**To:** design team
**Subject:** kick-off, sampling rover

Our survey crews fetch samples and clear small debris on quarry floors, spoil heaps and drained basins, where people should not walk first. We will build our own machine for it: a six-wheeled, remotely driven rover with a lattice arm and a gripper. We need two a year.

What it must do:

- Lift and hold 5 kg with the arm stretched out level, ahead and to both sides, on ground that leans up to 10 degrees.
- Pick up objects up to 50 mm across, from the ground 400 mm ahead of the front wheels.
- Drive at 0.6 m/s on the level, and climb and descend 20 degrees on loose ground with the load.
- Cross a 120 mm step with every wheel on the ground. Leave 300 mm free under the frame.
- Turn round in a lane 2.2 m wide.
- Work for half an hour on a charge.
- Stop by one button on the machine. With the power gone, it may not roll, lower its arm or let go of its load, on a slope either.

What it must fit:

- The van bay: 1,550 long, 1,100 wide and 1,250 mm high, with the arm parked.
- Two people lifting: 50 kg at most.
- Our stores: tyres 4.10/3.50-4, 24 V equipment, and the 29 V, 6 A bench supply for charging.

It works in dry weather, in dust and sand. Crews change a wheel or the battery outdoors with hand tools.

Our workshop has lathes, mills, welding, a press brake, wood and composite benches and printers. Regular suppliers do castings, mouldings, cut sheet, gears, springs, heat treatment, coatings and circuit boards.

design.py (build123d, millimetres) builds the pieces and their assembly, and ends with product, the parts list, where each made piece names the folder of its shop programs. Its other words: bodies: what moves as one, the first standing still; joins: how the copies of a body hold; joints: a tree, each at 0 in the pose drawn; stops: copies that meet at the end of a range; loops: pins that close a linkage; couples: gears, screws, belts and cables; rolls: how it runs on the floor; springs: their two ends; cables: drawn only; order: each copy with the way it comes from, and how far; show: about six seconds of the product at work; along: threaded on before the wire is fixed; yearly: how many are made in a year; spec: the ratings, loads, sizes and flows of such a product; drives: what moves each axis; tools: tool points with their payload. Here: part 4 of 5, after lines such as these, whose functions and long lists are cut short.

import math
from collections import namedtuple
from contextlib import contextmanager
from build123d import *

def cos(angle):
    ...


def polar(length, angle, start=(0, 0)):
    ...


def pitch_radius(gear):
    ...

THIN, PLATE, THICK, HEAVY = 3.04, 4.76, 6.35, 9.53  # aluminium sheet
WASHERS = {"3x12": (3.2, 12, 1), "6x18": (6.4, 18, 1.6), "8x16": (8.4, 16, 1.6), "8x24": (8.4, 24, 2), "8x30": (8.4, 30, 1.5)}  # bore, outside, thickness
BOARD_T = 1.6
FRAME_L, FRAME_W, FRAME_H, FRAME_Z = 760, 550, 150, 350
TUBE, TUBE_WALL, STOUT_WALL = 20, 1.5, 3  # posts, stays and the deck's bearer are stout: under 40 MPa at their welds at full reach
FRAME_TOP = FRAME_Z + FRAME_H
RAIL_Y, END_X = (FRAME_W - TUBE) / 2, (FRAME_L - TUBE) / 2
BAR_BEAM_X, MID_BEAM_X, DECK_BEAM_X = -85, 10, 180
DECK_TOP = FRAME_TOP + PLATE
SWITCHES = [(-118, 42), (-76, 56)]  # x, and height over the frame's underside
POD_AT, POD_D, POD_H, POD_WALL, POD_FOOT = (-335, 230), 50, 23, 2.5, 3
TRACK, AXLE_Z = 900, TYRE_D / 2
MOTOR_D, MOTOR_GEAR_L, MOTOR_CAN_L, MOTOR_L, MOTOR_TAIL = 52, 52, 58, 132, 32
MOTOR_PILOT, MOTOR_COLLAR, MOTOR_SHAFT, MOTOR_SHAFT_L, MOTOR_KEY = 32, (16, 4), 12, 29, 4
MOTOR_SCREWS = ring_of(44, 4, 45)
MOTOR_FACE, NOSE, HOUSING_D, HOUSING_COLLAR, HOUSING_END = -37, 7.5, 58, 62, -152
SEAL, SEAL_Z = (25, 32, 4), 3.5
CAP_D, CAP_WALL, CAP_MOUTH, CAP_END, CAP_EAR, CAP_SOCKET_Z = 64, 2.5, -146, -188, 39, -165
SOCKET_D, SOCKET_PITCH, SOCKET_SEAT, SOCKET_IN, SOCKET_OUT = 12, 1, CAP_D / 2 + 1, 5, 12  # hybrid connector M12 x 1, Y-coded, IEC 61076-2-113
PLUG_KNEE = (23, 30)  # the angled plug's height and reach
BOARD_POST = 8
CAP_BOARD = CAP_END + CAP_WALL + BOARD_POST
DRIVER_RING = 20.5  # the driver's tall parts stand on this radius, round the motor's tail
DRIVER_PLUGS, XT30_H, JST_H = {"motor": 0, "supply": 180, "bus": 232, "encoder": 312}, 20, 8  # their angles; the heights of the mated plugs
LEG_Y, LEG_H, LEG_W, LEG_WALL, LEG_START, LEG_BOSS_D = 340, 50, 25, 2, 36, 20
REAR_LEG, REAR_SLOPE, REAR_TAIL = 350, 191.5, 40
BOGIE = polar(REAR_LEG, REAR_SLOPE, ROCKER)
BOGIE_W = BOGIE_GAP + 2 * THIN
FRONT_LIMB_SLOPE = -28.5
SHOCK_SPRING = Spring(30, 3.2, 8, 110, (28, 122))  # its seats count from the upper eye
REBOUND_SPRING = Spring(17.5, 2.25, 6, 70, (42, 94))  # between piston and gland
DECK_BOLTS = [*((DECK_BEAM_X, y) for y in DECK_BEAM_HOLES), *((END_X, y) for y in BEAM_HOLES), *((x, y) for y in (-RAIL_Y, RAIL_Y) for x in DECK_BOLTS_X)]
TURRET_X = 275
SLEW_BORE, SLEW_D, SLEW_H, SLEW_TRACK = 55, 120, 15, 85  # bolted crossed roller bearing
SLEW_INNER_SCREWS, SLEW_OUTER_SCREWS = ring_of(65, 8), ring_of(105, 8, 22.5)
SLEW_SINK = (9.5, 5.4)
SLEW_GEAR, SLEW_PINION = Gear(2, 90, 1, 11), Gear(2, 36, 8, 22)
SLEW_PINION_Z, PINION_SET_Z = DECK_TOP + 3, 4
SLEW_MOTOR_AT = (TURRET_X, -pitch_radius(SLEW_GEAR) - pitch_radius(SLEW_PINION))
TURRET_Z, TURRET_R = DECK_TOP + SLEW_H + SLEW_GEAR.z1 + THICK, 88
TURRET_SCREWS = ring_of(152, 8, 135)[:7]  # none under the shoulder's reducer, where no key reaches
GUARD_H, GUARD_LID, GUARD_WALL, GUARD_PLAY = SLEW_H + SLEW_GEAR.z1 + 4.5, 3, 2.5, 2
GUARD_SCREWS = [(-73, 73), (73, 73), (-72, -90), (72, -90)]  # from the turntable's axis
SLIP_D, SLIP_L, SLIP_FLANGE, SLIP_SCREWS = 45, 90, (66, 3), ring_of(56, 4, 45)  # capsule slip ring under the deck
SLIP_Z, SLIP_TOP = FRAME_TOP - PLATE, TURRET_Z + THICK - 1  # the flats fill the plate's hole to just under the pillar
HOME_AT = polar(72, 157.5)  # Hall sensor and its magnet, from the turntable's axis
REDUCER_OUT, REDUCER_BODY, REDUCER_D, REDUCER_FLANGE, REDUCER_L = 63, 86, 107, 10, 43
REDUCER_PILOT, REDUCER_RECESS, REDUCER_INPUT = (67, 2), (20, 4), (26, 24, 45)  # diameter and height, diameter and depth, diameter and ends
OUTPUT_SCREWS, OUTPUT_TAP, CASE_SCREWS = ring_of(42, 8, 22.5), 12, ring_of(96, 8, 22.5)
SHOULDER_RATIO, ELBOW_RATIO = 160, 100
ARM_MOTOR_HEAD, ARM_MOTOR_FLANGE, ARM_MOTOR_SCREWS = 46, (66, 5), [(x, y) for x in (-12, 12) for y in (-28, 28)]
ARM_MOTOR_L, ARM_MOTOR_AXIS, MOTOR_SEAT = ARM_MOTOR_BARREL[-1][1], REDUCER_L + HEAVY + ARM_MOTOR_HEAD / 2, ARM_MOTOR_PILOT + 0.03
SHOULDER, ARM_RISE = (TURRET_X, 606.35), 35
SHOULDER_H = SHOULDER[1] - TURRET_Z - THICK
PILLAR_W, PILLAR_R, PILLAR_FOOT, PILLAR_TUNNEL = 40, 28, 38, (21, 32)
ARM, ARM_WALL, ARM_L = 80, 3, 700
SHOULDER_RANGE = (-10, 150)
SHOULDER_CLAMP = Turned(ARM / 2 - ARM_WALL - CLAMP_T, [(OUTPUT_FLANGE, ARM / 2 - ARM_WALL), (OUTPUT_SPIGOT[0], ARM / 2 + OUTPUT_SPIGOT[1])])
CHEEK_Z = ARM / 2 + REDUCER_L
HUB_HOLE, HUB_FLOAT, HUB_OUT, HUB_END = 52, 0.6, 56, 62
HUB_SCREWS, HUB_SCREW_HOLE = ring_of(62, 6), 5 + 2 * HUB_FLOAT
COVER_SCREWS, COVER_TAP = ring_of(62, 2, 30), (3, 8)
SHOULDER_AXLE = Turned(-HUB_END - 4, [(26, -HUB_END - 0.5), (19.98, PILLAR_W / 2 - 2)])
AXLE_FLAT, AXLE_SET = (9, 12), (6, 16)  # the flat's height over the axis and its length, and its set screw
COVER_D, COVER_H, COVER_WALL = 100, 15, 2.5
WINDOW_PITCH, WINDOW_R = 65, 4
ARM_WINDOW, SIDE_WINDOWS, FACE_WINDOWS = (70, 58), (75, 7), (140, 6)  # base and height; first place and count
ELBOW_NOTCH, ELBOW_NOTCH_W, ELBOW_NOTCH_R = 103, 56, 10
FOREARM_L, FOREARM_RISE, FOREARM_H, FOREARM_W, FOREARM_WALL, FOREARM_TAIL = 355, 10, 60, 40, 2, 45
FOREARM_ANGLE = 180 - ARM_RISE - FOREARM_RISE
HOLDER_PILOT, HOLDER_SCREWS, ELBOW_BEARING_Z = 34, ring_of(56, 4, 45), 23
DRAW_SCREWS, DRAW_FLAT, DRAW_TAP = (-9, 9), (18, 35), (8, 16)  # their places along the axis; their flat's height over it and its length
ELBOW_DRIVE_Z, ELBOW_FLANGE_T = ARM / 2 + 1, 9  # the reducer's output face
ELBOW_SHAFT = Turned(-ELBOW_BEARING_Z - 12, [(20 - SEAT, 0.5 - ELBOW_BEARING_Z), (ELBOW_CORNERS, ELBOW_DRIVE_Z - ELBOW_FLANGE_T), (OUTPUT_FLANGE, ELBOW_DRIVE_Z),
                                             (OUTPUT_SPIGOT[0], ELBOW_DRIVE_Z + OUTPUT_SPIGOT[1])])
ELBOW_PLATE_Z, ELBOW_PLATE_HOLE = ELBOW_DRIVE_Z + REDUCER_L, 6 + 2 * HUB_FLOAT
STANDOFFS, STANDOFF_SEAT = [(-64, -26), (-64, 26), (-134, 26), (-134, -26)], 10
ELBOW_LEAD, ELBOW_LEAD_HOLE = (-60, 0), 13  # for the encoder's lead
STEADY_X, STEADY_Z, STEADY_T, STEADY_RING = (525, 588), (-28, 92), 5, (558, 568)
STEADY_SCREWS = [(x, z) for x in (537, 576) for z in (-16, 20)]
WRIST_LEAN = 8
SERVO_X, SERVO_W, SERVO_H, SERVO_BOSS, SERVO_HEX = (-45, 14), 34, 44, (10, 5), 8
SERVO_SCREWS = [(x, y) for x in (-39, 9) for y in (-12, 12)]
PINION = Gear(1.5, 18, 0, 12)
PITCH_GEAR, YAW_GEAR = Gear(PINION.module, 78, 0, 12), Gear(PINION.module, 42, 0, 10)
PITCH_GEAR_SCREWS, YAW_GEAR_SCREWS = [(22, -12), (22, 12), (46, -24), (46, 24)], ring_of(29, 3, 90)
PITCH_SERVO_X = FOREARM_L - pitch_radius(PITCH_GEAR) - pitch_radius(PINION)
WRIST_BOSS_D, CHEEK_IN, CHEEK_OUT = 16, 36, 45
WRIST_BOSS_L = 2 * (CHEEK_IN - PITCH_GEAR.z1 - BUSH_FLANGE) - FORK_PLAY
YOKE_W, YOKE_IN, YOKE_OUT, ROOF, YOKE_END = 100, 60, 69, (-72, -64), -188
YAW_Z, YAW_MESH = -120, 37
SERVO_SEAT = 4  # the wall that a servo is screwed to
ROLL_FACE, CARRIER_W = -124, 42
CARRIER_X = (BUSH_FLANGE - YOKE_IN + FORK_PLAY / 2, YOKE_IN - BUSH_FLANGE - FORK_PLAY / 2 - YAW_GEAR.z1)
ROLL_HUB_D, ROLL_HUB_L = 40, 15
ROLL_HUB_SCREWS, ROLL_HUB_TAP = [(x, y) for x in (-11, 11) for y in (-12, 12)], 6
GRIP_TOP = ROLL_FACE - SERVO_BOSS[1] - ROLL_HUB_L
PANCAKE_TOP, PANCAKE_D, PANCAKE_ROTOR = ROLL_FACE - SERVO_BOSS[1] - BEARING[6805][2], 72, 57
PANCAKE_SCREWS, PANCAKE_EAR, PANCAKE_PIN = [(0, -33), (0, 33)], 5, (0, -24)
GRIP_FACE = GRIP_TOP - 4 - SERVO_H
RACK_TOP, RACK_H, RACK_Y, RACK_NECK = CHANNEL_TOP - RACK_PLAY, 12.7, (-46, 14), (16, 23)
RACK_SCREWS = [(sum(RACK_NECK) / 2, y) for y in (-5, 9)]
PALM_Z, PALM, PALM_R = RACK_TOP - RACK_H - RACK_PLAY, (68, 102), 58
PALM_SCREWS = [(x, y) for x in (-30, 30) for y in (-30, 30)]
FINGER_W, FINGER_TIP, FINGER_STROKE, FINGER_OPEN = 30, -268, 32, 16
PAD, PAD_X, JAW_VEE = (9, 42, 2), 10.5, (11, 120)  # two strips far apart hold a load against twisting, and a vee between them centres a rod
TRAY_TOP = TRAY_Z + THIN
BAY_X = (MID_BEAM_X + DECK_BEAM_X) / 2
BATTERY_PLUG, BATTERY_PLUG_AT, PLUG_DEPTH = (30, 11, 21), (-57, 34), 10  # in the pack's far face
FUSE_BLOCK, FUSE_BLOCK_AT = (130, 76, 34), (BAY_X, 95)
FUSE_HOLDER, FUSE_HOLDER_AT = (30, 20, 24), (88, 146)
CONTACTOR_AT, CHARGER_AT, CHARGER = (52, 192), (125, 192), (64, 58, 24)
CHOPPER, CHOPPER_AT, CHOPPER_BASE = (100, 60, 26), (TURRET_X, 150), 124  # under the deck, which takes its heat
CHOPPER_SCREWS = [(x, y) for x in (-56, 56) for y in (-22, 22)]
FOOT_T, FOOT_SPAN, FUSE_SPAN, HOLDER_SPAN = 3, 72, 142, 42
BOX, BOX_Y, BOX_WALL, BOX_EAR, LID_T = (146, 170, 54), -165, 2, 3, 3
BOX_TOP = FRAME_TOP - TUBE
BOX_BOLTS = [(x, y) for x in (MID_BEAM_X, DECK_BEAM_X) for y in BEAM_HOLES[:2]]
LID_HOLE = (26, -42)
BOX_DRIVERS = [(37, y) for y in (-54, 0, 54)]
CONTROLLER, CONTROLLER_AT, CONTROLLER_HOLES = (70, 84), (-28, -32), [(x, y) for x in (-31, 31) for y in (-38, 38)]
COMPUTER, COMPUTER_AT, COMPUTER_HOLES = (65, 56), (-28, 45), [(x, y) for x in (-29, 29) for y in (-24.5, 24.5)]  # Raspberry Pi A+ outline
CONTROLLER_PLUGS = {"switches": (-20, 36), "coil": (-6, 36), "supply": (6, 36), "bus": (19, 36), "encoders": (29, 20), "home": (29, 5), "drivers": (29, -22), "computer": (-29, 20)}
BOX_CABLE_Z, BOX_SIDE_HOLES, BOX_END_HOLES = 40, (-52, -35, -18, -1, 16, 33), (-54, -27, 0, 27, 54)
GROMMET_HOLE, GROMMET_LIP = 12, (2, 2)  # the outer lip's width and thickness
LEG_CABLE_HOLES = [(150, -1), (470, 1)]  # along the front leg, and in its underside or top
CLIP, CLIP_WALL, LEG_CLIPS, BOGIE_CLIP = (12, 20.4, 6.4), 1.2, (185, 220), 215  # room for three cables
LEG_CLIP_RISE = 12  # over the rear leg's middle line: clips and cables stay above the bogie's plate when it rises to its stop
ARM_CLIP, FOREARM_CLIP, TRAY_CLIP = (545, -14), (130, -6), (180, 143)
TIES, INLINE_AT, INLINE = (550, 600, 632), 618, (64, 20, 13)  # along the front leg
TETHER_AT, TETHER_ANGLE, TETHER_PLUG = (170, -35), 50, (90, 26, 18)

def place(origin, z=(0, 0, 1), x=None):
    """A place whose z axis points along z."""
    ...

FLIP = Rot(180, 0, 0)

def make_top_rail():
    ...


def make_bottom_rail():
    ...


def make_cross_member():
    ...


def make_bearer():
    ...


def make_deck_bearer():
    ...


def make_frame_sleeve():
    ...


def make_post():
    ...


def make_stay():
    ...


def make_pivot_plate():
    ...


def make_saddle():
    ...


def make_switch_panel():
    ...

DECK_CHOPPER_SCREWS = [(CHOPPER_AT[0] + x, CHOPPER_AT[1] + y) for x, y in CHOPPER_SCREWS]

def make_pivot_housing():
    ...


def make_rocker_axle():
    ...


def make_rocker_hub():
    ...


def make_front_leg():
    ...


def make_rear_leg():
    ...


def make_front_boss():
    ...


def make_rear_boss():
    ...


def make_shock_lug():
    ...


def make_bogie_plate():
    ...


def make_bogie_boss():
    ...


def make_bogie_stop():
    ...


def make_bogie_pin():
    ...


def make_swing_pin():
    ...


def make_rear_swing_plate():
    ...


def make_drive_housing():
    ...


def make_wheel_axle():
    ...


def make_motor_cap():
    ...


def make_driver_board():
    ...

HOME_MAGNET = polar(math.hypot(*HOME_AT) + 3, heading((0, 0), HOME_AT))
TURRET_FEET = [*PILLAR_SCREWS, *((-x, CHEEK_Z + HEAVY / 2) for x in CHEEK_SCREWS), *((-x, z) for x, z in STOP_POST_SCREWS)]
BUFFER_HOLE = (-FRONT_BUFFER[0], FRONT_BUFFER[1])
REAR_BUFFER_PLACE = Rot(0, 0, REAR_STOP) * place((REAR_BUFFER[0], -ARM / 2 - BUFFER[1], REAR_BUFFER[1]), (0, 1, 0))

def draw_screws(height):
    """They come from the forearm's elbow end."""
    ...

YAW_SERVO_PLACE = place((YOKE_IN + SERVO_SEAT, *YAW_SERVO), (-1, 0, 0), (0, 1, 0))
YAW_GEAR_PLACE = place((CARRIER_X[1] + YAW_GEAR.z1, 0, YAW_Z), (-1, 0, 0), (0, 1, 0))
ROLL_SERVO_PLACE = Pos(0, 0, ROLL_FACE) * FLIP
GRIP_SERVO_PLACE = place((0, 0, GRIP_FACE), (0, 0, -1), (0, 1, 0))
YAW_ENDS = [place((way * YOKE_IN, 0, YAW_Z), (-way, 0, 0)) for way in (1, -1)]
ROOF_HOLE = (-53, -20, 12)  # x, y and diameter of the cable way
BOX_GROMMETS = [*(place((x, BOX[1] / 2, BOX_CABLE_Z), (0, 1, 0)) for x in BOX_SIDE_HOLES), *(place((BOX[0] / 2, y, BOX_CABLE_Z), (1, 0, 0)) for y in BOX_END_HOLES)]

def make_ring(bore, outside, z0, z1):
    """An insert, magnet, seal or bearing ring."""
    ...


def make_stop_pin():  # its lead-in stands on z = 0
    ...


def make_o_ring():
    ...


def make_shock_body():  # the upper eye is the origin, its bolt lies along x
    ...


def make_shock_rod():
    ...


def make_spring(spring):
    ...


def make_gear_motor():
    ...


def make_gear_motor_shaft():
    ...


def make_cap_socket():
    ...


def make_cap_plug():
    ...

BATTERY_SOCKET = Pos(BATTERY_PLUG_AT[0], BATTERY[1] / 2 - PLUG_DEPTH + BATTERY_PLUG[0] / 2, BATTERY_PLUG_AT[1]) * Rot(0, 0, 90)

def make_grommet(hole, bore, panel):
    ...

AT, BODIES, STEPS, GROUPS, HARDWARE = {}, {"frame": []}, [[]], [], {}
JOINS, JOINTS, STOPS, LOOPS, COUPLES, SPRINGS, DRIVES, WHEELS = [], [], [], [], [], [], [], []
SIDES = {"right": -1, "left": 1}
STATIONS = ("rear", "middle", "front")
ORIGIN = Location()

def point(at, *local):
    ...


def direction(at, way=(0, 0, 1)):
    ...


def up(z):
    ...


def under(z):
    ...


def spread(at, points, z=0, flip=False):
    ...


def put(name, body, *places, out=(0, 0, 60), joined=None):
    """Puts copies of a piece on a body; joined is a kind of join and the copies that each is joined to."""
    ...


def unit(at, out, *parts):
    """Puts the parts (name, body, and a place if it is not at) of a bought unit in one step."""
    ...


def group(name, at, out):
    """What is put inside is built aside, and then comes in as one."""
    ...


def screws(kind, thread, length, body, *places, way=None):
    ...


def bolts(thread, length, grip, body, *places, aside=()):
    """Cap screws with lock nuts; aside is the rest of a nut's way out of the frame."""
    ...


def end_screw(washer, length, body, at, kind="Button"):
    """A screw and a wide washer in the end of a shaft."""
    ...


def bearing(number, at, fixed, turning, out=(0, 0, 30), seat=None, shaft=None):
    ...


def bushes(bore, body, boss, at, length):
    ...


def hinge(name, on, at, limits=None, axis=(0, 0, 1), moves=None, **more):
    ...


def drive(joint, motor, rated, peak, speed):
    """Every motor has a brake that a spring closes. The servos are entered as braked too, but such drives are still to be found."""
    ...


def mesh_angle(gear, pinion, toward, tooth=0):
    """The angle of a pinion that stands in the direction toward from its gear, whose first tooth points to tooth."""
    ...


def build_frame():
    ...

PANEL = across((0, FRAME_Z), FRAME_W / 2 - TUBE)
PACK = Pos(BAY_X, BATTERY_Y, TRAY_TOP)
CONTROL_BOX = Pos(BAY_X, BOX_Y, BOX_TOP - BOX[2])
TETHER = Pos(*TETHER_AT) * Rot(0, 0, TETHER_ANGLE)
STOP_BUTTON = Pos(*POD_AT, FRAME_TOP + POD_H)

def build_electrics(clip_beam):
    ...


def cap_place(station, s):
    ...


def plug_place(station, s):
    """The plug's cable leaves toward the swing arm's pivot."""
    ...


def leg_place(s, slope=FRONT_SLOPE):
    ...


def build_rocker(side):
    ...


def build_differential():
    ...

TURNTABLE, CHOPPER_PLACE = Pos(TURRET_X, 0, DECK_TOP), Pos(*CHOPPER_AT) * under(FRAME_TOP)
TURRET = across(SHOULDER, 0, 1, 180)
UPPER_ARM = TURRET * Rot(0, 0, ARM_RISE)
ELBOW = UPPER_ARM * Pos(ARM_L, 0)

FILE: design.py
FOREARM = ELBOW * Rot(0, 0, FOREARM_ANGLE)
WRIST = Pos(*point(FOREARM, FOREARM_L, 0, 0)) * Rot(0, -WRIST_LEAN, 0)
SHOULDER_DRIVE, ELBOW_DRIVE = TURRET * up(ARM / 2), ELBOW * up(ELBOW_DRIVE_Z) * Rot(0, 0, 180)  # their motors lie along x
PITCH_SERVO = FOREARM * Pos(PITCH_SERVO_X, 0, FOREARM_W / 2 - FOREARM_WALL)
ARM_CLIP_PLACE = UPPER_ARM * place((ARM_CLIP[0], ARM_WALL - ARM / 2, ARM_CLIP[1]), (0, 1, 0))
FOREARM_CLIP_PLACE = FOREARM * place((FOREARM_CLIP[0], FOREARM_WALL - FOREARM_H / 2, FOREARM_CLIP[1]), (0, 1, 0))
SHOULDER_COVER, ELBOW_ENCODER = UPPER_ARM * under(-HUB_OUT), ELBOW * under(-ARM / 2)


def build_turntable():
    slew_motor, gear_at, slip_ring = Pos(*SLEW_MOTOR_AT, FRAME_TOP), TURNTABLE * up(SLEW_H), Pos(TURRET_X, 0, SLIP_Z)
    with group("deck", ORIGIN, (0, 0, 160)):
        put("Deck", "frame", up(FRAME_TOP))
        unit(TURNTABLE, (0, 0, 30), ("Slew ring outer", "frame"), ("Slew ring inner", "turret"))
        put("Slip ring plate", "frame", slip_ring, out=(0, 0, -20))
        bolts(5, 30, SLEW_H - SLEW_SINK[1] + 2 * PLATE, "frame", *spread(TURNTABLE, SLEW_OUTER_SCREWS, SLEW_H - SLEW_SINK[1]))
        put("Brake chopper", "frame", CHOPPER_PLACE, out=(0, 0, 20))
        screws("Sunk", 4, 16, "frame", *spread(ORIGIN, DECK_CHOPPER_SCREWS, DECK_TOP))
        put("Lock nut M4", "frame", *spread(CHOPPER_PLACE, CHOPPER_SCREWS, FOOT_T), out=(0, 0, 30))
        put("Home sensor", "frame", TURNTABLE * Pos(*HOME_AT, -PLATE), out=(0, 0, -30))
        motor = unit(slew_motor, (0, 0, -40), ("Slew motor", "frame"), ("Slew motor shaft", "slew pinion"))
        screws("Cap", 5, 12, "frame", *spread(slew_motor, MOTOR_SCREWS, PLATE))
        pinion_at = Pos(*SLEW_MOTOR_AT, SLEW_PINION_Z)
        with group("slew pinion", ORIGIN, (0, 0, 30)):
            pinion = put("Slew pinion", "slew pinion", pinion_at)
            screws("Set", 4, 8, "slew pinion", pinion_at * place((-MOTOR_SHAFT / 2 - 8, 0, PINION_SET_Z), (-1, 0, 0)))
    for where in DECK_BOLTS:
        grip = PLATE + TUBE + (BOX_EAR if where in BOX_BOLTS else 0)
        bolts(5, 35, grip, "frame", Pos(*where, DECK_TOP), aside=[(30, 0, 0), (0, 0, 150)] if where[0] == DECK_BEAM_X else ())
    with group("slew gear", ORIGIN, (0, 0, 40)):
        gear = put("Slew gear", "turret", gear_at)
        put("Magnet", "turret", gear_at * Pos(*HOME_MAGNET, SLEW_GEAR.z0), out=(0, 0, -10), joined=("glue", gear))
    screws("Cap", 5, 20, "turret", *spread(gear_at, SLEW_INNER_SCREWS, SLEW_GEAR.z1 - SLEW_SINK[1]))
    put("Slew guard", "frame", TURNTABLE)
    screws("Cap", 4, 8, "frame", *spread(TURNTABLE, GUARD_SCREWS, GUARD_LID))
    put("Turret ring", "turret", gear_at * up(SLEW_GEAR.z1))
    plate_at = Pos(TURRET_X, 0, TURRET_Z)
    with group("turret", ORIGIN, (0, 0, 30)):
        put("Turret plate", "turret", plate_at)
        put("Pillar", "turret", TURRET, out=(0, 30, 0))
        put("Cheek", "turret", TURRET * up(CHEEK_Z), out=(0, 30, 0))
        put("Stop post", "turret", TURRET, out=(0, 30, 0))
        screws("Sunk", 5, 16, "turret", *spread(plate_at, TURRET_FEET, flip=True))
    screws("Sunk", 5, 20, "turret", *spread(plate_at, TURRET_SCREWS, THICK))
    unit(slip_ring, (0, 0, -50), ("Slip ring case", "frame"), ("Slip ring rotor", "turret"))
    screws("Cap", 4, 8, "frame", *spread(slip_ring, SLIP_SCREWS, -SLIP_FLANGE[1], flip=True))
    put("Buffer", "turret", plate_at * Pos(*BUFFER_HOLE, THICK), TURRET * REAR_BUFFER_PLACE, out=(0, 0, 10))
    hinge("turntable", "frame", gear_at, (-180, 180), moves="turret")
    hinge("slew pinion", "frame", pinion_at)
    COUPLES.append({"follows": "slew pinion", "drive": "turntable", "ratio": -SLEW_GEAR.teeth / SLEW_PINION.teeth, "between": [pinion, gear]})
    drive("turntable", motor, 35, 70, 28.8)


def reducer(joint, ratio, at, fixed, moving, output_at):
    name, rotor = f"{joint.capitalize()} reducer", f"{joint} rotor"
    _, output, hub = unit(at, (0, 0, 30), (f"{name} case", fixed), (f"{name} output", moving, output_at), (f"{name} input", rotor))
    hinge(rotor, fixed, at)
    COUPLES.append({"follows": rotor, "drive": joint, "ratio": -ratio, "between": [hub, output], "unit": True})


def arm_motor(joint, at, fixed):
    """The screws that hold a reducer to its plate, and the motor on the plate's other face."""
    screws("Cap", 5, 16, fixed, *spread(at, CASE_SCREWS, REDUCER_L + HEAVY))
    motor_at = at * under(REDUCER_L + HEAVY)
    motor = unit(motor_at, (0, 0, -30), ("Arm motor", fixed), ("Arm motor shaft", f"{joint} rotor"))
    screws("Cap", 4, 12, fixed, *spread(motor_at, ARM_MOTOR_SCREWS, -ARM_MOTOR_FLANGE[1], flip=True))
    return motor


def build_shoulder():
    near, inside = UPPER_ARM * FLIP, ARM / 2 - ARM_WALL
    with group("upper arm", TURRET, [(0, 0, -REDUCER_PILOT[1] - 0.2), (0, 160, 0)]):
        tube = put("Upper arm", "upper arm", UPPER_ARM)
        put("Cable clip", "upper arm", ARM_CLIP_PLACE, out=[(0, 0, 2), (ARM_L + ARM - ARM_CLIP[0], 0, 0)], joined=("glue", tube))
        put("Shoulder clamp", "upper arm", UPPER_ARM, out=[(0, 0, -8), (-90, 0, 0)])
        reducer("shoulder", SHOULDER_RATIO, SHOULDER_DRIVE, "turret", "upper arm", UPPER_ARM * up(ARM / 2))
        for where in OUTPUT_SCREWS:  # the driver reaches them through the near wall's hole
            screws("Cap", 8, 20, "upper arm", UPPER_ARM * Pos(*where) * under(SHOULDER_CLAMP.start), way=[(0, 0, 34), (-90, 0, 0)])
        put("Backing ring", "upper arm", near * up(inside - HEAVY), out=(-90, 0, 0))
        with group("shoulder hub", near, (0, 0, 30)):
            bearing(6004, near * up(HUB_END - 12), "upper arm", "turret", (0, 0, 20), put("Shoulder hub", "upper arm", near))
        screws("Cap", 5, 30, "upper arm", *spread(near, HUB_SCREWS, HUB_OUT))
        put("Nut plate", "upper arm", ELBOW * up(inside - THICK), out=[(0, 0, -2), (190, 0, 0)], joined=("glue", tube))
        put("Edge buffer", "upper arm", ELBOW * Pos(-ELBOW_NOTCH, ARM / 2), out=[(12, 0, 0), (0, 20, 0)], joined=("glue", tube))
        with group("elbow bearing", ELBOW * FLIP, [(0, 0, -4), (90, 0, 0)]):
            bearing(6004, ELBOW * under(-ELBOW_BEARING_Z), "upper arm", "forearm", (0, 0, -20), put("Bearing holder", "upper arm", ELBOW * FLIP))
        screws("Cap", 5, 16, "upper arm", *spread(ELBOW * FLIP, HOLDER_SCREWS, ARM / 2))
    hinge("shoulder", "turret", TURRET, SHOULDER_RANGE, moves="upper arm")
    drive("shoulder", arm_motor("shoulder", SHOULDER_DRIVE, "turret"), 135, 200, 16)
    with group("shoulder axle", TURRET, (0, 0, -100)):
        axle = put("Shoulder axle", "turret", TURRET)
        put("Encoder magnet", "turret", TURRET * up(SHOULDER_AXLE.start), out=(0, 0, -10), joined=("glue", axle))
    screws("Set", *AXLE_SET, "turret", TURRET * place((0, AXLE_FLAT[0] + AXLE_SET[1], 0), (0, 1, 0)), way=(0, 0, 45))
    cover = put("Shoulder cover", "upper arm", SHOULDER_COVER, out=(0, 0, 30))
    screws("Cap", 3, 16, "upper arm", *spread(SHOULDER_COVER, COVER_SCREWS, COVER_H - 5))
    put("Encoder", "upper arm", SHOULDER_COVER * up(COVER_H), out=(0, 0, 20), joined=("glue", cover))


def build_elbow():
    with group("forearm", ELBOW, (*polar(120, 70), 0)):
        tube = put("Forearm", "forearm", FOREARM)
        put("Forearm hub", "forearm", FOREARM, joined=("weld", tube))
        seat = FOREARM * Pos(FOREARM_L, 0, -WRIST_BOSS_L / 2)
        bushes(8, "forearm", put("Wrist boss", "forearm", seat, joined=("weld", tube)), seat, WRIST_BOSS_L)
        put("Cable clip", "forearm", FOREARM_CLIP_PLACE, out=[(0, 0, 2), (FOREARM_L + 2 * FOREARM_TAIL - FOREARM_CLIP[0], 0, 0)], joined=("glue", tube))
    hinge("elbow", "upper arm", ELBOW, (-165, 5), moves="forearm")
    put("Standoff", "upper arm", *spread(ELBOW, STANDOFFS, ARM / 2), out=(0, 0, 10))
    with group("elbow drive", ELBOW, (0, 0, 130)):
        reducer("elbow", ELBOW_RATIO, ELBOW_DRIVE, "upper arm", "forearm", FOREARM * up(ELBOW_DRIVE_Z))
        shaft = put("Elbow shaft", "forearm", FOREARM, out=(0, 0, -10))
        screws("Cap", 8, 20, "forearm", *spread(FOREARM, OUTPUT_SCREWS, ELBOW_DRIVE_Z - ELBOW_FLANGE_T, flip=True))
        put("Encoder magnet", "forearm", FOREARM * up(ELBOW_SHAFT.start), out=(0, 0, -10), joined=("glue", shaft))
        put("Elbow plate", "upper arm", ELBOW * up(ELBOW_PLATE_Z), out=(0, 0, 20))
        drive("elbow", arm_motor("elbow", ELBOW_DRIVE, "upper arm"), 80, 120, 26)
    for at in draw_screws(DRAW_FLAT[0]):
        end_screw("8x16", 20, "forearm", FOREARM * at, "Cap")
    screws("Cap", 6, 65, "upper arm", *spread(ELBOW, STANDOFFS, ELBOW_PLATE_Z + HEAVY))
    put("Motor steady", "upper arm", UPPER_ARM, out=[(-20, 0, 0), (0, 1, 0), (0, 0, 130)])
    screws("Button", 4, 14, "upper arm", *(UPPER_ARM * place((x, ARM / 2 + STEADY_T, z), (0, 1, 0)) for x, z in STEADY_SCREWS))
    for x, z in STEADY_SCREWS:  # the nuts come in through the elbow's notch
        put("Lock nut M4", "upper arm", UPPER_ARM * place((x, ARM / 2 - ARM_WALL, z), (0, -1, 0)), out=[(0, 0, 40), (ARM_L - ELBOW_NOTCH + 16 - x, 0, 0), (0, 0, 60)])
    put("Arm grommet", "upper arm", ELBOW_ENCODER * Pos(*ELBOW_LEAD), out=(0, 0, 10), joined=("snap", "Upper arm-1"))
    put("Encoder", "upper arm", ELBOW_ENCODER, out=(0, 0, 20), joined=("glue", "Bearing holder-1"))


def servo(at, turn, body, rotor, out, kind="Sunk", wall=SERVO_SEAT):
    copies = unit(at, out, ("Servo", body), ("Servo output", rotor, at * Rot(0, 0, turn)))
    screws(kind, 3, int(wall) + 4, body, *spread(at, SERVO_SCREWS, wall))
    return copies


def servo_pinion(at, turn, rotor):
    pinion = put("Pinion", rotor, at * Rot(0, 0, turn) * up(SERVO_BOSS[1]), out=(0, 0, 14))
    end_screw("3x12", 8, rotor, at * up(SERVO_BOSS[1] + PINION.z1))
    return pinion


def build_wrist():
    turn = mesh_angle(PITCH_GEAR, PINION, 180, 90 + FOREARM_RISE - WRIST_LEAN)
    pitch_servo = servo(PITCH_SERVO, turn, "forearm", "pitch pinion", (0, 0, -70), "Button", FOREARM_WALL)
    pitch_pinion = servo_pinion(PITCH_SERVO, turn, "pitch pinion")
    pitch_at, yaw_at, roll_at = WRIST * place((0, 0, 0), (0, 1, 0)), WRIST * YAW_ENDS[0] * FLIP, WRIST * ROLL_SERVO_PLACE
    with group("wrist", FOREARM, (130, 0, 0)):
        yoke = put("Wrist yoke", "yoke", WRIST)
        pitch_gear = put("Pitch gear", "yoke", WRIST * place((0, CHEEK_IN - PITCH_GEAR.z1, 0), (0, 1, 0), (0, 0, -1)), out=(-90, 0, 0))
        screws("Button", 4, 20, "yoke", *(WRIST * place((x, CHEEK_OUT, -down), (0, 1, 0)) for down, x in PITCH_GEAR_SCREWS))
        for end in YAW_ENDS:
            put("Bush 8", "yoke", WRIST * end, out=(0, 0, 15), joined=("press", yoke))
        turn = mesh_angle(YAW_GEAR, PINION, -YAW_MESH)
        yaw_servo = servo(WRIST * YAW_SERVO_PLACE, turn, "yoke", "yaw pinion", (0, 0, -40))
        yaw_pinion = servo_pinion(WRIST * YAW_SERVO_PLACE, turn, "yaw pinion")
        with group("hand", WRIST, (0, *polar(-130, YAW_MESH))):
            yaw_gear, roll_servo = build_hand()
        put("Yaw pin", "carrier", WRIST * YAW_GEAR_PLACE * FLIP, WRIST * place((CARRIER_X[0], 0, YAW_Z), (-1, 0, 0)), out=(0, 0, 30))
    pin_at = WRIST * place((0, CHEEK_OUT, 0), (0, -1, 0))
    put("Pitch pin", "yoke", pin_at, out=(0, 0, 105))
    put("Washer 6x18", "yoke", pin_at * FLIP, out=(0, 0, 15))
    put("Lock nut M6", "yoke", pin_at * under(-WASHERS["6x18"][2]), out=(0, 0, 15))
    hinge("wrist pitch", "forearm", pitch_at, (-195, 18), moves="yoke")
    hinge("pitch pinion", "forearm", PITCH_SERVO)
    hinge("wrist yaw", "yoke", yaw_at, (-90, 90), moves="carrier")
    hinge("yaw pinion", "yoke", WRIST * YAW_SERVO_PLACE * FLIP)
    hinge("wrist roll", "carrier", roll_at, (-180, 180), moves="gripper")
    for joint, gear, copies, motor in (("pitch", PITCH_GEAR, [pitch_pinion, pitch_gear], pitch_servo), ("yaw", YAW_GEAR, [yaw_pinion, yaw_gear], yaw_servo)):
        ratio = gear.teeth / PINION.teeth
        COUPLES.append({"follows": f"{joint} pinion", "drive": f"wrist {joint}", "ratio": -ratio, "between": copies})
        drive(f"wrist {joint}", motor, *(round(v, 1) for v in (0.95 * SERVO_RATED * ratio, 0.95 * SERVO_PEAK * ratio, SERVO_SPEED / ratio)))
    drive("wrist roll", roll_servo, SERVO_RATED, SERVO_PEAK, SERVO_SPEED)


SERVO_RATED, SERVO_PEAK, SERVO_SPEED = 4, 12, 180  # N m and degrees a second

def build_hand():
    carrier, gear_at = put("Yaw carrier", "carrier", WRIST), WRIST * YAW_GEAR_PLACE
    # The inserts are melted in with a hot tip
    put("Insert M6", "carrier", WRIST * place((CARRIER_X[0], 0, YAW_Z), (-1, 0, 0)), out=(0, 0, 15), joined=("press", carrier))
    put("Insert M4", "carrier", *spread(gear_at, YAW_GEAR_SCREWS, YAW_GEAR.z1, flip=True), out=(0, 0, 15), joined=("press", carrier))
    gear = put("Yaw gear", "carrier", gear_at, out=(0, 0, -15))
    screws("Sunk", 4, 16, "carrier", *spread(gear_at, YAW_GEAR_SCREWS, flip=True))
    roll_servo = servo(WRIST * ROLL_SERVO_PLACE, 90, "carrier", "gripper", (0, 0, -50))
    hub_at = WRIST * ROLL_SERVO_PLACE * up(SERVO_BOSS[1]) * Rot(0, 0, 90)
    with group("roll hub", hub_at, (0, 0, 30)):  # the slip ring's case pushes the outer ring into its nylon seat, with about 100 N
        hub = put("Roll hub", "gripper", hub_at)
        unit(WRIST, (0, 0, 20), ("Wrist slip ring case", "carrier"), ("Wrist slip ring rotor", "gripper"))
        bearing(6805, hub_at, "carrier", "gripper", (0, 0, -20), carrier, hub)  # with the hub's flange on the anvil
    screws("Cap", 3, 10, "carrier", *spread(WRIST, PANCAKE_SCREWS, PANCAKE_TOP + PANCAKE_EAR))
    end_screw("3x12", 8, "gripper", hub_at * up(PINION.z1))
    body = put("Gripper body", "gripper", WRIST, out=(0, 0, -20))
    screws("Sunk", 3, 8, "gripper", *spread(hub_at, ROLL_HUB_SCREWS, ROLL_HUB_L + 3.5))
    grip_at = WRIST * GRIP_SERVO_PLACE
    grip_servo = servo(grip_at, 90, "gripper", "grip pinion", (-70, 0, 0))
    pinion = servo_pinion(grip_at, 90, "grip pinion")
    travel = pitch_radius(PINION) * math.pi / 180
    hinge("grip", "gripper", grip_at * FLIP, (-FINGER_OPEN / travel, (FINGER_STROKE - FINGER_OPEN) / travel), moves="grip pinion")
    with group("fingers", WRIST, (0, 0, -30)):
        put("Palm plate", "gripper", WRIST * up(PALM_Z - THIN))
        for turn, name in ((0, "far finger"), (180, "near finger")):
            at = WRIST * Rot(0, 0, turn) * Pos(0, FINGER_OPEN)
            with group(name, at, (0, 100, 0)):
                rack, finger = put("Rack", name, at), put("Finger", name, at, out=(0, 0, -20))
                screws("Sunk", 3, 20, name, *spread(at, RACK_SCREWS, RACK_TOP))
                put("Finger pad", name, *(at * place((x, PAD[2], FINGER_TIP + PAD[1] / 2 + 1), (0, -1, 0)) for x in (-PAD_X, PAD_X)), out=(0, 0, 10), joined=("glue", finger))
            JOINTS.append({"name": name, "type": "slide", "on": "gripper", "moves": name, "at": point(at, sum(RACK_NECK) / 2, 0, PALM_Z), "axis": direction(at, (0, 1, 0)),
                           "range": [-FINGER_OPEN, FINGER_STROKE - FINGER_OPEN]})
            STOPS.extend({"joint": name, "at": end, "between": [rack, body]} for end in JOINTS[-1]["range"])
            COUPLES.append({"follows": name, "drive": "grip", "ratio": round(travel, 5), "between": [rack, pinion]})
    screws("Tapping", 2.9, 9.5, "gripper", *spread(WRIST, PALM_SCREWS, PALM_Z - THIN, flip=True))
    drive("grip", grip_servo, SERVO_RATED, SERVO_PEAK, SERVO_SPEED)  # at rated torque each finger presses with 95 N, after the racks' friction
    return gear, roll_servo


bar_beam = build_frame()
for rover_side in SIDES:
    build_rocker(rover_side)
build_electrics(bar_beam)
build_turntable()
build_differential()
build_shoulder()
build_elbow()
build_wrist()


# ================================================================ cables
# Rails, all from the 25.2 V pack:
#   Pack, 100 A fuse of its own, 16 mm2: battery > plug > contactor > fuse block, and back from the block's negative bus. All drives at their peaks take 84 A.
#   Bench supply, 29 V 6 A, 1.5 mm2: socket > charger (29.4 V 5 A; it ends the charge and passes nothing back) > fuse holder (7.5 A) > the contactor's input.
#   Wheels, 10 A fuse each, 1 mm2: fuse block > M12 plug > driver board in each motor cap > motor, brake and encoder; RS-485 and the brake feed in the same cable.
#   Arm, 7.5 A fuse each, 1 mm2: fuse block > three driver boards in the control box > turntable motor, and through the slip ring shoulder and elbow motors;
#     each motor's cable also holds six cores of 0.14 mm2 for its brake (0.2 A) and encoder.
#   Each driver measures its current. It holds it to the motor's peak (wheels 10 A, shoulder and elbow 6 A, turntable 4 A), and after 5 s to the rated value.
#   Servos, 7.5 A fuse, 0.75 mm2, 2 A each at most: fuse block > slip ring > pitch, yaw and roll servos > the wrist's slip ring > grip servo; RS-485 in the same cable.
#   Logic, 1 A: the contactor's input > fuse holder (3 A) > main switch > controller > 5 V 2 A for computer, home sensor and, through the slip ring, joint encoders.
#   Brake feed, 5 A fuse, 0.75 mm2, 2.2 A: fuse block > stop button (second NC) > the contactor's auxiliary contact > terminal strip > the bus plug of all nine drivers > brake coils.
#     It is a net of its own on every board, so a motor that is driven backward cannot keep a brake lifted.
#   Stop: logic rail > drive switch > stop button (first NC) > contactor coil > the controller's transistor. Any of them opens the contactor, and with it the brake feed.
#     Springs then close the brakes of all motors: the rover stands, and turntable, shoulder and elbow stay. Wrist and gripper hold only with braked drives, which are still to be found.
#   Braking energy, 25 A fuse, 2.5 mm2: fuse block > brake chopper, behind the contactor. When that is open, or a full pack refuses charge, it holds the rail at 31 V,
#     and takes 640 W at its peak and 100 W for good; a descent of 20 degrees gives 75 W. Each driver measures its rail and its brake feed, and sets its brake at 33 V.
# Each sheathed cable holds its own return. The RS-485 pairs, the brake feeds and the returns of the fuse holder's cables meet on a terminal strip at the fuse block
# Between their clips the cables are tied to the frame and to the lattice's struts; these ties are not drawn
CABLES = []
BLACK, GREY, RED, BLUE, YELLOW = "black rubber", "grey plastic", "red plastic", "#3c55c8 plastic", "#b9b460 plastic"


def rounded(corners, radius):
    """Points and directions along a run whose corners are rounded."""
    legs = [b - a for a, b in zip(corners, corners[1:])]
    spots = [(corners[0], legs[0])]
    for k, (before, after) in enumerate(zip(legs, legs[1:])):
        room = min(before.length / (2 if k else 1), after.length / (2 if k < len(legs) - 2 else 1))
        reach = min(radius * math.tan(math.radians(before.get_angle(after) / 2)), room)
        spots += [(corners[k + 1] - before.normalized() * reach, before), (corners[k + 1] + after.normalized() * reach, after)]
    spots.append((corners[-1], legs[-1]))
    return [spot for k, spot in enumerate(spots) if k == 0 or (spot[0] - spots[k - 1][0]).length > 0.5]


def cable(d, finish, *runs, bend=5):
    """Each run is a body and the corners that lie on it; from one run to the next the cable hangs free. It bends by so many diameters."""
    through = [[body, [round(v, 1) for v in at], [round(v, 3) for v in way.normalized()]] for body, *corners in runs for at, way in rounded([Vector(*c) for c in corners], bend * d)]
    CABLES.append({"d": d, "finish": finish, "through": through})


def on(at, *corners):
    return [point(at, *corner) for corner in corners]


FUSES = Pos(*FUSE_BLOCK_AT, TRAY_TOP)
FUSE_END, FUSE_ROW, FUSE_TOP, FUSE_LEAD = FUSE_BLOCK[0] / 2, 30, 18, 11
BOARD_TOP = BOX_WALL + BOARD_POST + BOARD_T
LANE, CLIP_Z = 6.6, CLIP_WALL + CLIP[2] / 2
SOCKET_X, SOCKET_Y, SOCKET_Z = SERVO_X[0] + 5, SERVO_W / 2 + 2, -34  # beside a servo's bus socket
PITCH_COIL, YAW_COIL = (22, 1.75, 23, 32.5), (19, 1.5, -57.5, -51)  # radius, turns, and from where to where along the axis
LEG_SAG = (135, 16)  # where on the rear leg its cables hang under the clips' line, and how far: slack for the rocker's whole swing
CORE, SIGNALS = 2.2, 2.5  # a motor's core, and the bundle for its brake and encoder


def coil(radius, start, sweep, z0, z1):
    """The corners of a coil about z."""
    count = round(abs(sweep) / 45)
    return [(*polar(radius / cos(sweep / count / 2), start + sweep * (k + 0.5) / count), z0 + (z1 - z0) * (k + 0.5) / count) for k in range(count)]


def driver_plug(name, z):
    return (*polar(DRIVER_RING, DRIVER_PLUGS[name]), z)


def wire_cap(body, cap):
    """The motor's leads lie coiled round its tail, so that they are plugged in with the cap held 70 mm off."""
    board, level, socket = CAP_BOARD + BOARD_T, MOTOR_FACE - MOTOR_GEAR_L - MOTOR_CAN_L - 2, SOCKET_IN - SOCKET_SEAT
    for d, finish, plug, z, height, sweep in ((CORE, RED, "motor", level, XT30_H, 270), (SIGNALS, GREY, "encoder", level - 5, JST_H, -270)):
        start = DRIVER_PLUGS[plug] + sweep
        cable(d, finish, (body, *on(cap, (*polar(MOTOR_TAIL / 2 + d / 2, start + sweep / 18), z), *coil(DRIVER_RING, start, -sweep, z, z)[:-1], driver_plug(plug, z), driver_plug(plug, board + min(height, 10)))), bend=3.1)
    for finish, y in ((RED, -CORE), (BLACK, CORE)):
        cable(CORE, finish, (body, *on(cap, (socket, y, CAP_SOCKET_Z), (-DRIVER_RING, y, CAP_SOCKET_Z), (-DRIVER_RING, y, board))))
    cable(1.8, GREY, (body, *on(cap, (socket, 0, CAP_SOCKET_Z + 3), (-DRIVER_RING, 0, CAP_SOCKET_Z + 3), driver_plug("bus", CAP_SOCKET_Z + 3), driver_plug("bus", board + JST_H))), bend=3.5)


def wire_wheels(side):
    s, rocker, bogie = SIDES[side], f"{side} rocker", f"{side} bogie"
    beside = lambda where, y: (where[0], s * y, where[1])
    loop_y, clear_y, entry_y, height = 304, 300, TRACK / 2 + CAP_SOCKET_Z, FRAME_TOP - TUBE - CLIP_Z
    inward = s * (LEG_Y - clear_y)  # from a leg's middle to where the bogie passes clear
    feeds, ends, (knee, reach) = [], [], PLUG_KNEE
    for k in range(3):
        x, (start,) = BAR_BEAM_X + LANE * (1 - k), on(FUSES, (-FUSE_END, s * (35 - 7 * k), FUSE_LEAD))
        feeds.append(("frame", start, (-15, *start[1:]), (x, start[1], height), (x, s * loop_y, height), (x, s * loop_y, 440 if k else 400)))
        swing = f"{side} {STATIONS[k]} swing"
        ends.append((swing, *on(plug_place(k, s), (reach + (110, 55, 30)[k], 0, knee), (reach, 0, knee))))
        wire_cap(swing, cap_place(k, s))

    leg, (enter, leave), top = leg_place(s), [x for x, _ in LEG_CABLE_HOLES], LEG_H / 2
    plug_rear, plug_front, plug_y = INLINE_AT - INLINE[0] / 2, INLINE_AT + INLINE[0] / 2, top + INLINE[2] / 2
    cable(6, BLACK, feeds[0], (rocker, *on(leg, (70, -48, inward), (enter, -48, 0), (enter, 4, 0), (leave, -14, 0), (leave, 55, 0), (leave + 38, 55, 0), (leave + 64, top + 3, 0), (plug_rear, top + 3, 0))))
    cable(2.5, BLUE, (rocker, *on(leg, (TIES[0], top + 3, 4.5), (TIES[0] - 45, top + 8, 14), (TIES[0] - 55, top + 40, 5), (TIES[0] - 15, top + 48, -10), (plug_rear - 22, plug_y + 3, -5), (plug_rear, plug_y + 3, -5))))
    cable(6, BLACK, (rocker, *on(leg, (plug_front, plug_y, 0), (plug_front + 26, plug_y + 3, 0), (plug_front + 48, plug_y - 4, s * 40), (plug_front + 36, -4, s * 52), (plug_front - 2, -8, s * (LEG_Y - entry_y)))), ends[2])

    def along_leg(lane, *more):
        """Through the rear leg's clips, and inward at once, out of the bogie's way."""
        rear, y, face = leg_place(s, REAR_SLOPE), lane - LEG_CLIP_RISE, s * (LEG_W / 2 + CLIP_Z)
        return (rocker, *on(rear, (LEG_SAG[0], y + LEG_SAG[1], inward), (LEG_CLIPS[0] - 18, y, face), (LEG_CLIPS[1] + 18, y, face), (LEG_CLIPS[1] + 48, y, inward)), *more)

    limb = lambda along, y: beside(polar(along, FRONT_LIMB_SLOPE, BOGIE), y)
    face_y = LEG_Y - BOGIE_W / 2 - CLIP_Z
    cable(6, BLACK, feeds[2], along_leg(-LANE / 2, beside(polar(42, 75, BOGIE), clear_y), beside(polar(36, 125, BOGIE), clear_y)),
          (bogie, beside(polar(36, 220, BOGIE), clear_y), beside(polar(42, 265, BOGIE), clear_y), limb(130, clear_y), limb(BOGIE_CLIP - 25, face_y), limb(BOGIE_CLIP + 25, face_y),
           *on(plug_place(1, s), *((reach + 80, 0, knee + z) for z in (44, 22)))), ends[1])
    cable(6, BLACK, feeds[1], along_leg(LANE / 2, beside(polar(45, 5, BOGIE), clear_y - 9), beside(polar(12, 5, BOGIE), clear_y - 9)), ends[0])


def from_box(hole, *inside):
    """Corners from a plug in the control box to its wall, through the given hole."""
    return [*on(CONTROL_BOX, *inside), point(CONTROL_BOX * BOX_GROMMETS[hole], 0, 0, -14)]


def controller_plug(name, height):
    return (CONTROLLER_AT[0] + CONTROLLER_PLUGS[name][0], CONTROLLER_AT[1] + CONTROLLER_PLUGS[name][1], height)


def from_controller(name, hole, height=BOX_CABLE_Z + 2, *via):
    return from_box(hole, controller_plug(name, BOARD_TOP + 6), controller_plug(name, height), *via)


def from_driver(k):
    """A motor's cable begins inside the wall, where its cores part for their plugs."""
    x, y = BOX_DRIVERS[k]
    driver, end = CONTROL_BOX * Pos(x, y), BOX[0] / 2 - x - 7
    cable(CORE, RED, ("frame", *on(driver, (end, 0, BOX_CABLE_Z), driver_plug("motor", BOX_CABLE_Z), driver_plug("motor", BOARD_TOP + 10))), bend=3.5)
    cable(SIGNALS, GREY, ("frame", *on(driver, (end, -2, BOX_CABLE_Z + 1), (DRIVER_RING - 4, -4, BOX_CABLE_Z + 4), driver_plug("encoder", BOX_CABLE_Z + 2), driver_plug("encoder", BOARD_TOP + JST_H))), bend=3.1)
    return on(driver, (end, 0, BOX_CABLE_Z))


def wire_frame():
    level = BOX_TOP - BOX[2] + BOX_CABLE_Z
    side_x = [BAY_X + x for x in BOX_SIDE_HOLES]
    near_row, far_row, rows = FUSE_BLOCK_AT[1] - FUSE_ROW, FUSE_BLOCK_AT[1] + FUSE_ROW, TRAY_TOP + FUSE_TOP
    studs, (cx, cy), (hx, hy), holder_top = TRAY_TOP + 50, CONTACTOR_AT, FUSE_HOLDER_AT, TRAY_TOP + FUSE_HOLDER[2]
    plus, minus = on(PACK * BATTERY_SOCKET, *((BATTERY_PLUG[0] / 2, 0, BATTERY_PLUG[2] / 2 + z) for z in (5.5, -5.5)))
    cable(8, BLACK, ("frame", plus, (plus[0], 110, studs), (cx, cy - 14, studs)))
    cable(8, BLACK, ("frame", minus, (minus[0] - 8, 80, minus[2] + 2), (minus[0] - 3, far_row + 4, minus[2] + 3), (minus[0] - 3, far_row + 4, rows)))
    cable(8, BLACK, ("frame", (cx + 3, cy + 11, studs), (hx + 4, cy + 11, studs), (hx + 4, far_row, studs), (hx + 4, far_row, rows)))
    cable(5, BLACK, ("frame", (cx + 3, cy - 11, studs), (hx - 6, hy + 6, studs), (hx - 6, hy + 6, holder_top)))
    outlet, charger_top = (CHARGER_AT[0] - 24, CHARGER_AT[1] - 18), TRAY_TOP + CHARGER[2]
    cable(4, BLACK, ("frame", (*outlet, charger_top), (*outlet, charger_top + 14), (hx + 10, hy, charger_top + 14), (hx + 10, hy, holder_top)))
    for lane in (-2, 2):
        clip_y, clip_z, inlet = TRAY_CLIP[1] + lane, TRAY_TOP + CLIP_Z, CHARGER_AT[0] + 20 + lane
        cable(3, YELLOW, ("frame", *on(TETHER, (TETHER_PLUG[0] / 2, lane, 9), (100, lane, 9), (95, 10 + lane, 110)), (130, lane, 250), (215, clip_y, 320), (215, clip_y, clip_z),
                          (inlet, clip_y, clip_z), (inlet, CHARGER_AT[1] - CHARGER[1] / 2, clip_z + 2)))

    switches = [point(PANEL, x, h, -15) for x, h in SWITCHES]
    behind, plug = switches[0][1] + 3, controller_plug("switches", BOARD_TOP + 6)
    over_lid = on(CONTROL_BOX, plug, (*plug[:2], 30), (-14, LID_HOLE[1], 30), (*LID_HOLE, 30), (*LID_HOLE, 130))
    cable(4, BLACK, ("frame", *over_lid, (60, -85, 530), (40, -35, 505), (35, -5, level), (35, 30, level), (-30, 215, level - 8), (-45, 240, 452), (-60, behind - 4, 452),
                     (switches[1][0], behind, 445), (switches[1][0], behind, switches[1][2])))
    cable(3, BLACK, ("frame", (switches[1][0] - 3, behind, switches[1][2]), (switches[0][0] + 3, behind, switches[0][2])))
    cable(3, BLACK, ("frame", (switches[0][0] - 3, behind, switches[0][2]), (-200, behind - 8, 385), (POD_AT[0], POD_AT[1], 440), point(STOP_BUTTON, 0, 0, -47)))
    (feed,), corner, low = on(FUSES, (-FUSE_END, 0, FUSE_LEAD)), (MID_BEAM_X - TUBE / 2 - 2.5, RAIL_Y - TUBE / 2 - THIN - 2.5), FRAME_Z + TUBE / 2
    cable(4, BLACK, ("frame", feed, (-12, *feed[1:]), (-12, feed[1] + 10, low), (corner[0], feed[1] + 60, low), (*corner, low), (POD_AT[0], corner[1], low),
                     (POD_AT[0], POD_AT[1] + 12, 440), point(STOP_BUTTON, 0, 12, -47)), bend=3.2)  # the brake feed, out and back
    cable(4, BLACK, ("frame", (cx + 4, far_row, rows), (cx + 4, far_row, rows + 16), (cx + 4, cy - 20.5, rows + 16)), bend=3.2)  # and through the auxiliary contact
    (lead,), (terminals,) = on(FUSES, (FUSE_END, 33, FUSE_LEAD)), on(CHOPPER_PLACE, (10 - CHOPPER[0] / 2, 0, CHOPPER[2]))
    cable(8, BLACK, ("frame", lead, (terminals[0], *lead[1:]), (terminals[0], lead[1], terminals[2])), bend=3.2)
    cable(3, BLACK, ("frame", *from_controller("coil", 0), (side_x[0], 140, level), (cx, cy, level), (cx, cy, TRAY_TOP + 44)))
    cable(4, BLACK, ("frame", *from_controller("supply", 1), (side_x[1], hy - 4, level), (side_x[1], hy - 4, holder_top)))
    cable(4, GREY, ("frame", *from_controller("bus", 2), (side_x[2], near_row, level), (side_x[2], near_row, rows)))
    drivers = [CONTROL_BOX * Pos(*where) for where in BOX_DRIVERS]
    for driver, hole, lead in zip(drivers, (3, 5, 4), (75, 40, 0)):
        x, pads = side_x[hole], on(driver, driver_plug("supply", BOARD_TOP), driver_plug("supply", BOX_CABLE_Z))
        cable(6, BLACK, ("frame", *pads, *([(x, pads[0][1] + lead, level)] if lead else []), (x, near_row, level), (x, near_row, rows)), bend=3.2)
    for a, b in zip(drivers, drivers[1:]):  # bus and brake feed go on from driver to driver
        cable(2, GREY, ("frame", *on(a, driver_plug("bus", BOARD_TOP + JST_H), driver_plug("bus", 26)), *on(b, driver_plug("bus", 26), driver_plug("bus", BOARD_TOP + JST_H))))
    for name, to in (("drivers", polar(DRIVER_RING, DRIVER_PLUGS["bus"], BOX_DRIVERS[0])), ("computer", (COMPUTER_AT[0] - 18, COMPUTER_AT[1] + 24.5))):
        cable(3, GREY, ("frame", *on(CONTROL_BOX, controller_plug(name, BOARD_TOP + 6), controller_plug(name, 31), (*to, 31), (*to, BOARD_TOP + 8))))
    end_y = [BOX_Y + y for y in BOX_END_HOLES]
    (x, y), tail = SLEW_MOTOR_AT, FRAME_TOP - MOTOR_L + 11
    cable(7, BLACK, ("frame", *from_driver(0), (215, end_y[0], level), (x, end_y[0] + 20, tail), (x, y - MOTOR_TAIL / 2, tail)))
    home = point(TURNTABLE, *HOME_AT, -PLATE - 20)
    cable(3, BLACK, ("frame", *from_controller("home", 7, 28), (195, end_y[1], level), (200, -150, level - 14), (*home[:2], level - 14), home))


def wire_arm():
    level, end_y, floor = BOX_TOP - BOX[2] + BOX_CABLE_Z, [BOX_Y + y for y in BOX_END_HOLES], 4 - ARM / 2 + ARM_WALL
    tunnel, rotor_top = PILLAR_TUNNEL[1] - SHOULDER_H - 8, SLIP_TOP - SHOULDER[1]

    def to_slip_ring(d, finish, start, angle, z):
        cable(d, finish, ("frame", *start, *((*polar(r, angle, (TURRET_X, 0)), z) for r in (SLIP_D / 2 + 35, SLIP_D / 2))))

    def from_slip_ring(lane, *onward, x=-4, height=tunnel):
        """Up from the rotor, and out of the pillar's tunnel."""
        return ("turret", *on(TURRET, (x, rotor_top, lane), (x, height, lane), *onward))

    def into_arm(lane, shift, *onward):
        """A long loop inside the upper arm gives the 120 mm of slack that the shoulder's range takes."""
        loop = on(UPPER_ARM, (78, -12, lane), (135, floor + 2, lane), (265, floor + 2, lane), (265, 22, lane + shift / 2), (145, 22, lane + shift), (145, floor + 2, lane + 2 * shift), (330, floor, lane + 2 * shift))
        return from_slip_ring(lane, (54, tunnel, lane), (54, -12, lane)), ("upper arm", *loop, *onward)

    to_slip_ring(7, BLACK, [*from_driver(1), (232, end_y[2], level)], 240, 415)
    tail = (ARM_MOTOR_L - 12, ARM / 2 + ARM_MOTOR_AXIS)
    cable(7, BLACK, from_slip_ring(6.9, (80, tunnel, 6.9), (tail[0], tunnel - 7, 55), (tail[0], tunnel - 7, tail[1]), (tail[0], -MOTOR_TAIL / 2, tail[1])), bend=3.2)
    to_slip_ring(7, GREY, [*from_driver(2), (215, end_y[4], level)], 180, 415)
    window = SIDE_WINDOWS[0] + (SIDE_WINDOWS[1] - 1) * WINDOW_PITCH
    cable(7, GREY, *into_arm(-0.3, 8, *on(UPPER_ARM, (window - 75, floor, 15.7), (window - 8, 10, 8), (window + 2, 10, ELBOW_DRIVE_Z + ARM_MOTOR_AXIS)),
                             *on(ELBOW_DRIVE, (ARM_MOTOR_L + 30, 0, ARM_MOTOR_AXIS), (ARM_MOTOR_L, 0, ARM_MOTOR_AXIS))), bend=3.5)

    to_slip_ring(5, GREY, on(FUSES, (FUSE_END, 25, FUSE_LEAD), (FUSE_END + 60, 25, FUSE_LEAD)), 120, 415)
    runs = into_arm(-6.6, -7, *on(ARM_CLIP_PLACE, (-40, 0, CLIP_Z), (40, 0, CLIP_Z)), *on(ELBOW, (-92, floor, -10), (-30, -44, -8), (8, -44, -8)))
    cable(5, GREY, *runs, ("forearm", *on(FOREARM, (-12, -24, -8), (PITCH_SERVO_X - 110, -24, -8)), *on(PITCH_SERVO, (SOCKET_X - 30, -SOCKET_Y, -30), (SOCKET_X, -SOCKET_Y, -30))))

    outside, window = -HUB_OUT - COVER_H - 4.5, SIDE_WINDOWS[0]
    lead = lambda y: [(5, y, outside), (window + 5, 10 + y, outside), (window + 5, 10 + y, -22)]
    to_slip_ring(3, BLACK, [*from_controller("encoders", 9, 28, (8, 22, 30)), (200, end_y[3], level), (222, -115, 432)], 215, 432)
    cable(3, BLACK, from_slip_ring(-3, (52, -54, -8), (62, -22, -15), x=7, height=-54),
          ("upper arm", *on(UPPER_ARM, (90, -24, -24), (110, -26, -28), (190, -26, -28), (190, 4, -28), (window + 28, 4, -26), *reversed(lead(-1.7)))))
    hole = ARM_L + ELBOW_LEAD[0]
    cable(3, GREY, ("upper arm", *on(UPPER_ARM, *lead(1.7), (130, 31, -31), (hole - 50, 31, -31), (hole, 0, -22), (hole, 0, -ARM / 2 - 16), (ARM_L - 5, 0, -ARM / 2 - 4.5))))


def coiled(at, start, radius, turns, z0, z1):
    """A coil that crosses a joint, in two runs with a free arc between them."""
    corners = on(at, *coil(radius, start, 360 * turns, z0, z1))
    k = len(corners) // 2 - 1
    before, after = ([(a + b) / 2 for a, b in zip(*corners[n - 1:n + 1])] for n in (k, k + 3))
    return [*corners[:k], before], [after, *corners[k + 3:]]


def wire_wrist():
    """The lead lies in loose coils round the pitch and the yaw axis. Over the joints' ranges they only close to R16 and open to R23."""
    (roof_x, roof_y, _), over_roof = ROOF_HOLE, ROOF[1] + 6
    yaw, roll = WRIST * YAW_SERVO_PLACE, WRIST * ROLL_SERVO_PLACE
    radius, _, _, last = PITCH_COIL
    fixed, moving = coiled(WRIST * place((0, 0, 0), (0, -1, 0)), -90, *PITCH_COIL)
    cable(4.5, BLACK, ("forearm", *on(PITCH_SERVO, (SOCKET_X, SOCKET_Y, -41), (SOCKET_X + 25, SOCKET_Y + 2, -41)), *fixed),
          ("yoke", *moving, *on(WRIST, (-radius, -last, over_roof), (YOKE_OUT + 24, -last, over_roof), (YOKE_OUT + 30, -42, -160)),
           *on(yaw, (SOCKET_X, 60, SOCKET_Z), (SOCKET_X, SOCKET_Y - 2, SOCKET_Z))))
    radius, _, first, last = YAW_COIL
    fixed, moving = coiled(WRIST * place((0, 0, YAW_Z), (1, 0, 0), (0, 1, 0)), 180, *YAW_COIL)
    cable(4, BLACK, ("yoke", *on(yaw, (SOCKET_X, 2 - SOCKET_Y, SOCKET_Z), (SOCKET_X, -SOCKET_Y - 16, SOCKET_Z)),
                     *on(WRIST, (40, roof_y, over_roof), (roof_x, roof_y, over_roof), (roof_x, roof_y, ROOF[0] - 12), (first, -radius, YAW_Z + 20)), *fixed),
          ("carrier", *moving, *on(WRIST, (last, radius, ROLL_FACE - SOCKET_Z)), *on(roll, (SOCKET_X + 2, 2 - SOCKET_Y, SOCKET_Z))), bend=3.2)
    cable(4, BLACK, ("carrier", *on(roll, (SOCKET_X, SOCKET_Y - 2, SOCKET_Z), (SOCKET_X + 16, SOCKET_Y + 7, SOCKET_Z), (SOCKET_X + 22, SOCKET_Y + 7, ROLL_FACE - PANCAKE_TOP))), bend=3.2)
    beside, end, z = -CARRIER_W / 2 - 5.2, SOCKET_X, GRIP_FACE - SOCKET_Z
    cable(4, BLACK, ("gripper", *on(WRIST, (beside, 0, GRIP_TOP), (beside, 0, z), (beside, end, z), (beside + 12, end, z))), bend=3)


for rover_side in SIDES:
    wire_wheels(rover_side)
wire_frame()
wire_arm()
wire_wrist()


def copies(name, shape):
    return [at * shape for at in AT[name]]


if __name__ == "__main__":
    assembly = Compound(children=[
        *copies("Bottom rail", make_bottom_rail()),  # Bottom rail
        *copies("Cross member", make_cross_member()),  # Cross member
        *copies("Bearer", make_bearer()),  # Bearer
        *copies("Deck bearer", make_deck_bearer()),  # Deck bearer
        *copies("Frame sleeve", make_frame_sleeve()),  # Frame sleeve
        *copies("Post", make_post()),  # Post
        *copies("Top rail", make_top_rail()),  # Top rail
        *copies("Pivot plate", make_pivot_plate()),  # Pivot plate
        *copies("Stay", make_stay()),  # Stay
        *copies("Saddle", make_saddle()),  # Saddle
        *copies("Switch panel", make_switch_panel()),  # Switch panel
        *copies("Pivot housing", make_pivot_housing()),  # Pivot housing
        *copies("Rocker axle", make_rocker_axle()),  # Rocker axle
        *copies("Rocker hub", make_rocker_hub()),  # Rocker hub
        *copies("Stop pin", make_stop_pin()),  # Stop pin
        *copies("Front leg", make_front_leg()),  # Front leg
        *copies("Front boss", make_front_boss()),  # Front boss
        *copies("Shock lug", make_shock_lug()),  # Shock lug
        *copies("Grommet", make_grommet(GROMMET_HOLE, 8, BOX_WALL)),  # Grommet
        *copies("Rear leg", make_rear_leg()),  # Rear leg
        *copies("Rear boss", make_rear_boss()),  # Rear boss
        *copies("Bogie plate", make_bogie_plate()),  # Bogie plate
        *copies("Bogie boss", make_bogie_boss()),  # Bogie boss
        *copies("Bogie stop", make_bogie_stop()),  # Bogie stop
        *copies("Bogie pin", make_bogie_pin()),  # Bogie pin
        *copies("Drive housing", make_drive_housing()),  # Drive housing
        *copies("Rear swing plate", make_rear_swing_plate()),  # Rear swing plate
        *copies("Wheel axle", make_wheel_axle()),  # Wheel axle
        *copies("Wheel motor", make_gear_motor()),  # Wheel motor
        *copies("Wheel motor shaft", make_gear_motor_shaft()),  # Wheel motor shaft
        *copies("Shaft seal", make_ring(SEAL[0], SEAL[1], 0, SEAL[2])),  # Shaft seal
        *copies("O-ring", make_o_ring()),  # O-ring
        *copies("Motor cap", make_motor_cap()),  # Motor cap
        *copies("Cap socket", make_cap_socket()),  # Cap socket
        *copies("Cap plug", make_cap_plug()),  # Cap plug
        *copies("Driver board", make_driver_board()),  # Driver board
        *copies("Swing pin", make_swing_pin()),  # Swing pin
        *copies("Shock body", make_shock_body()),  # Shock body
        *copies("Shock rod", make_shock_rod()),  # Shock rod
        *copies("Shock spring", make_spring(SHOCK_SPRING)),  # Shock spring
        *copies("Rebound spring", make_spring(REBOUND_SPRING)),  # Rebound spring
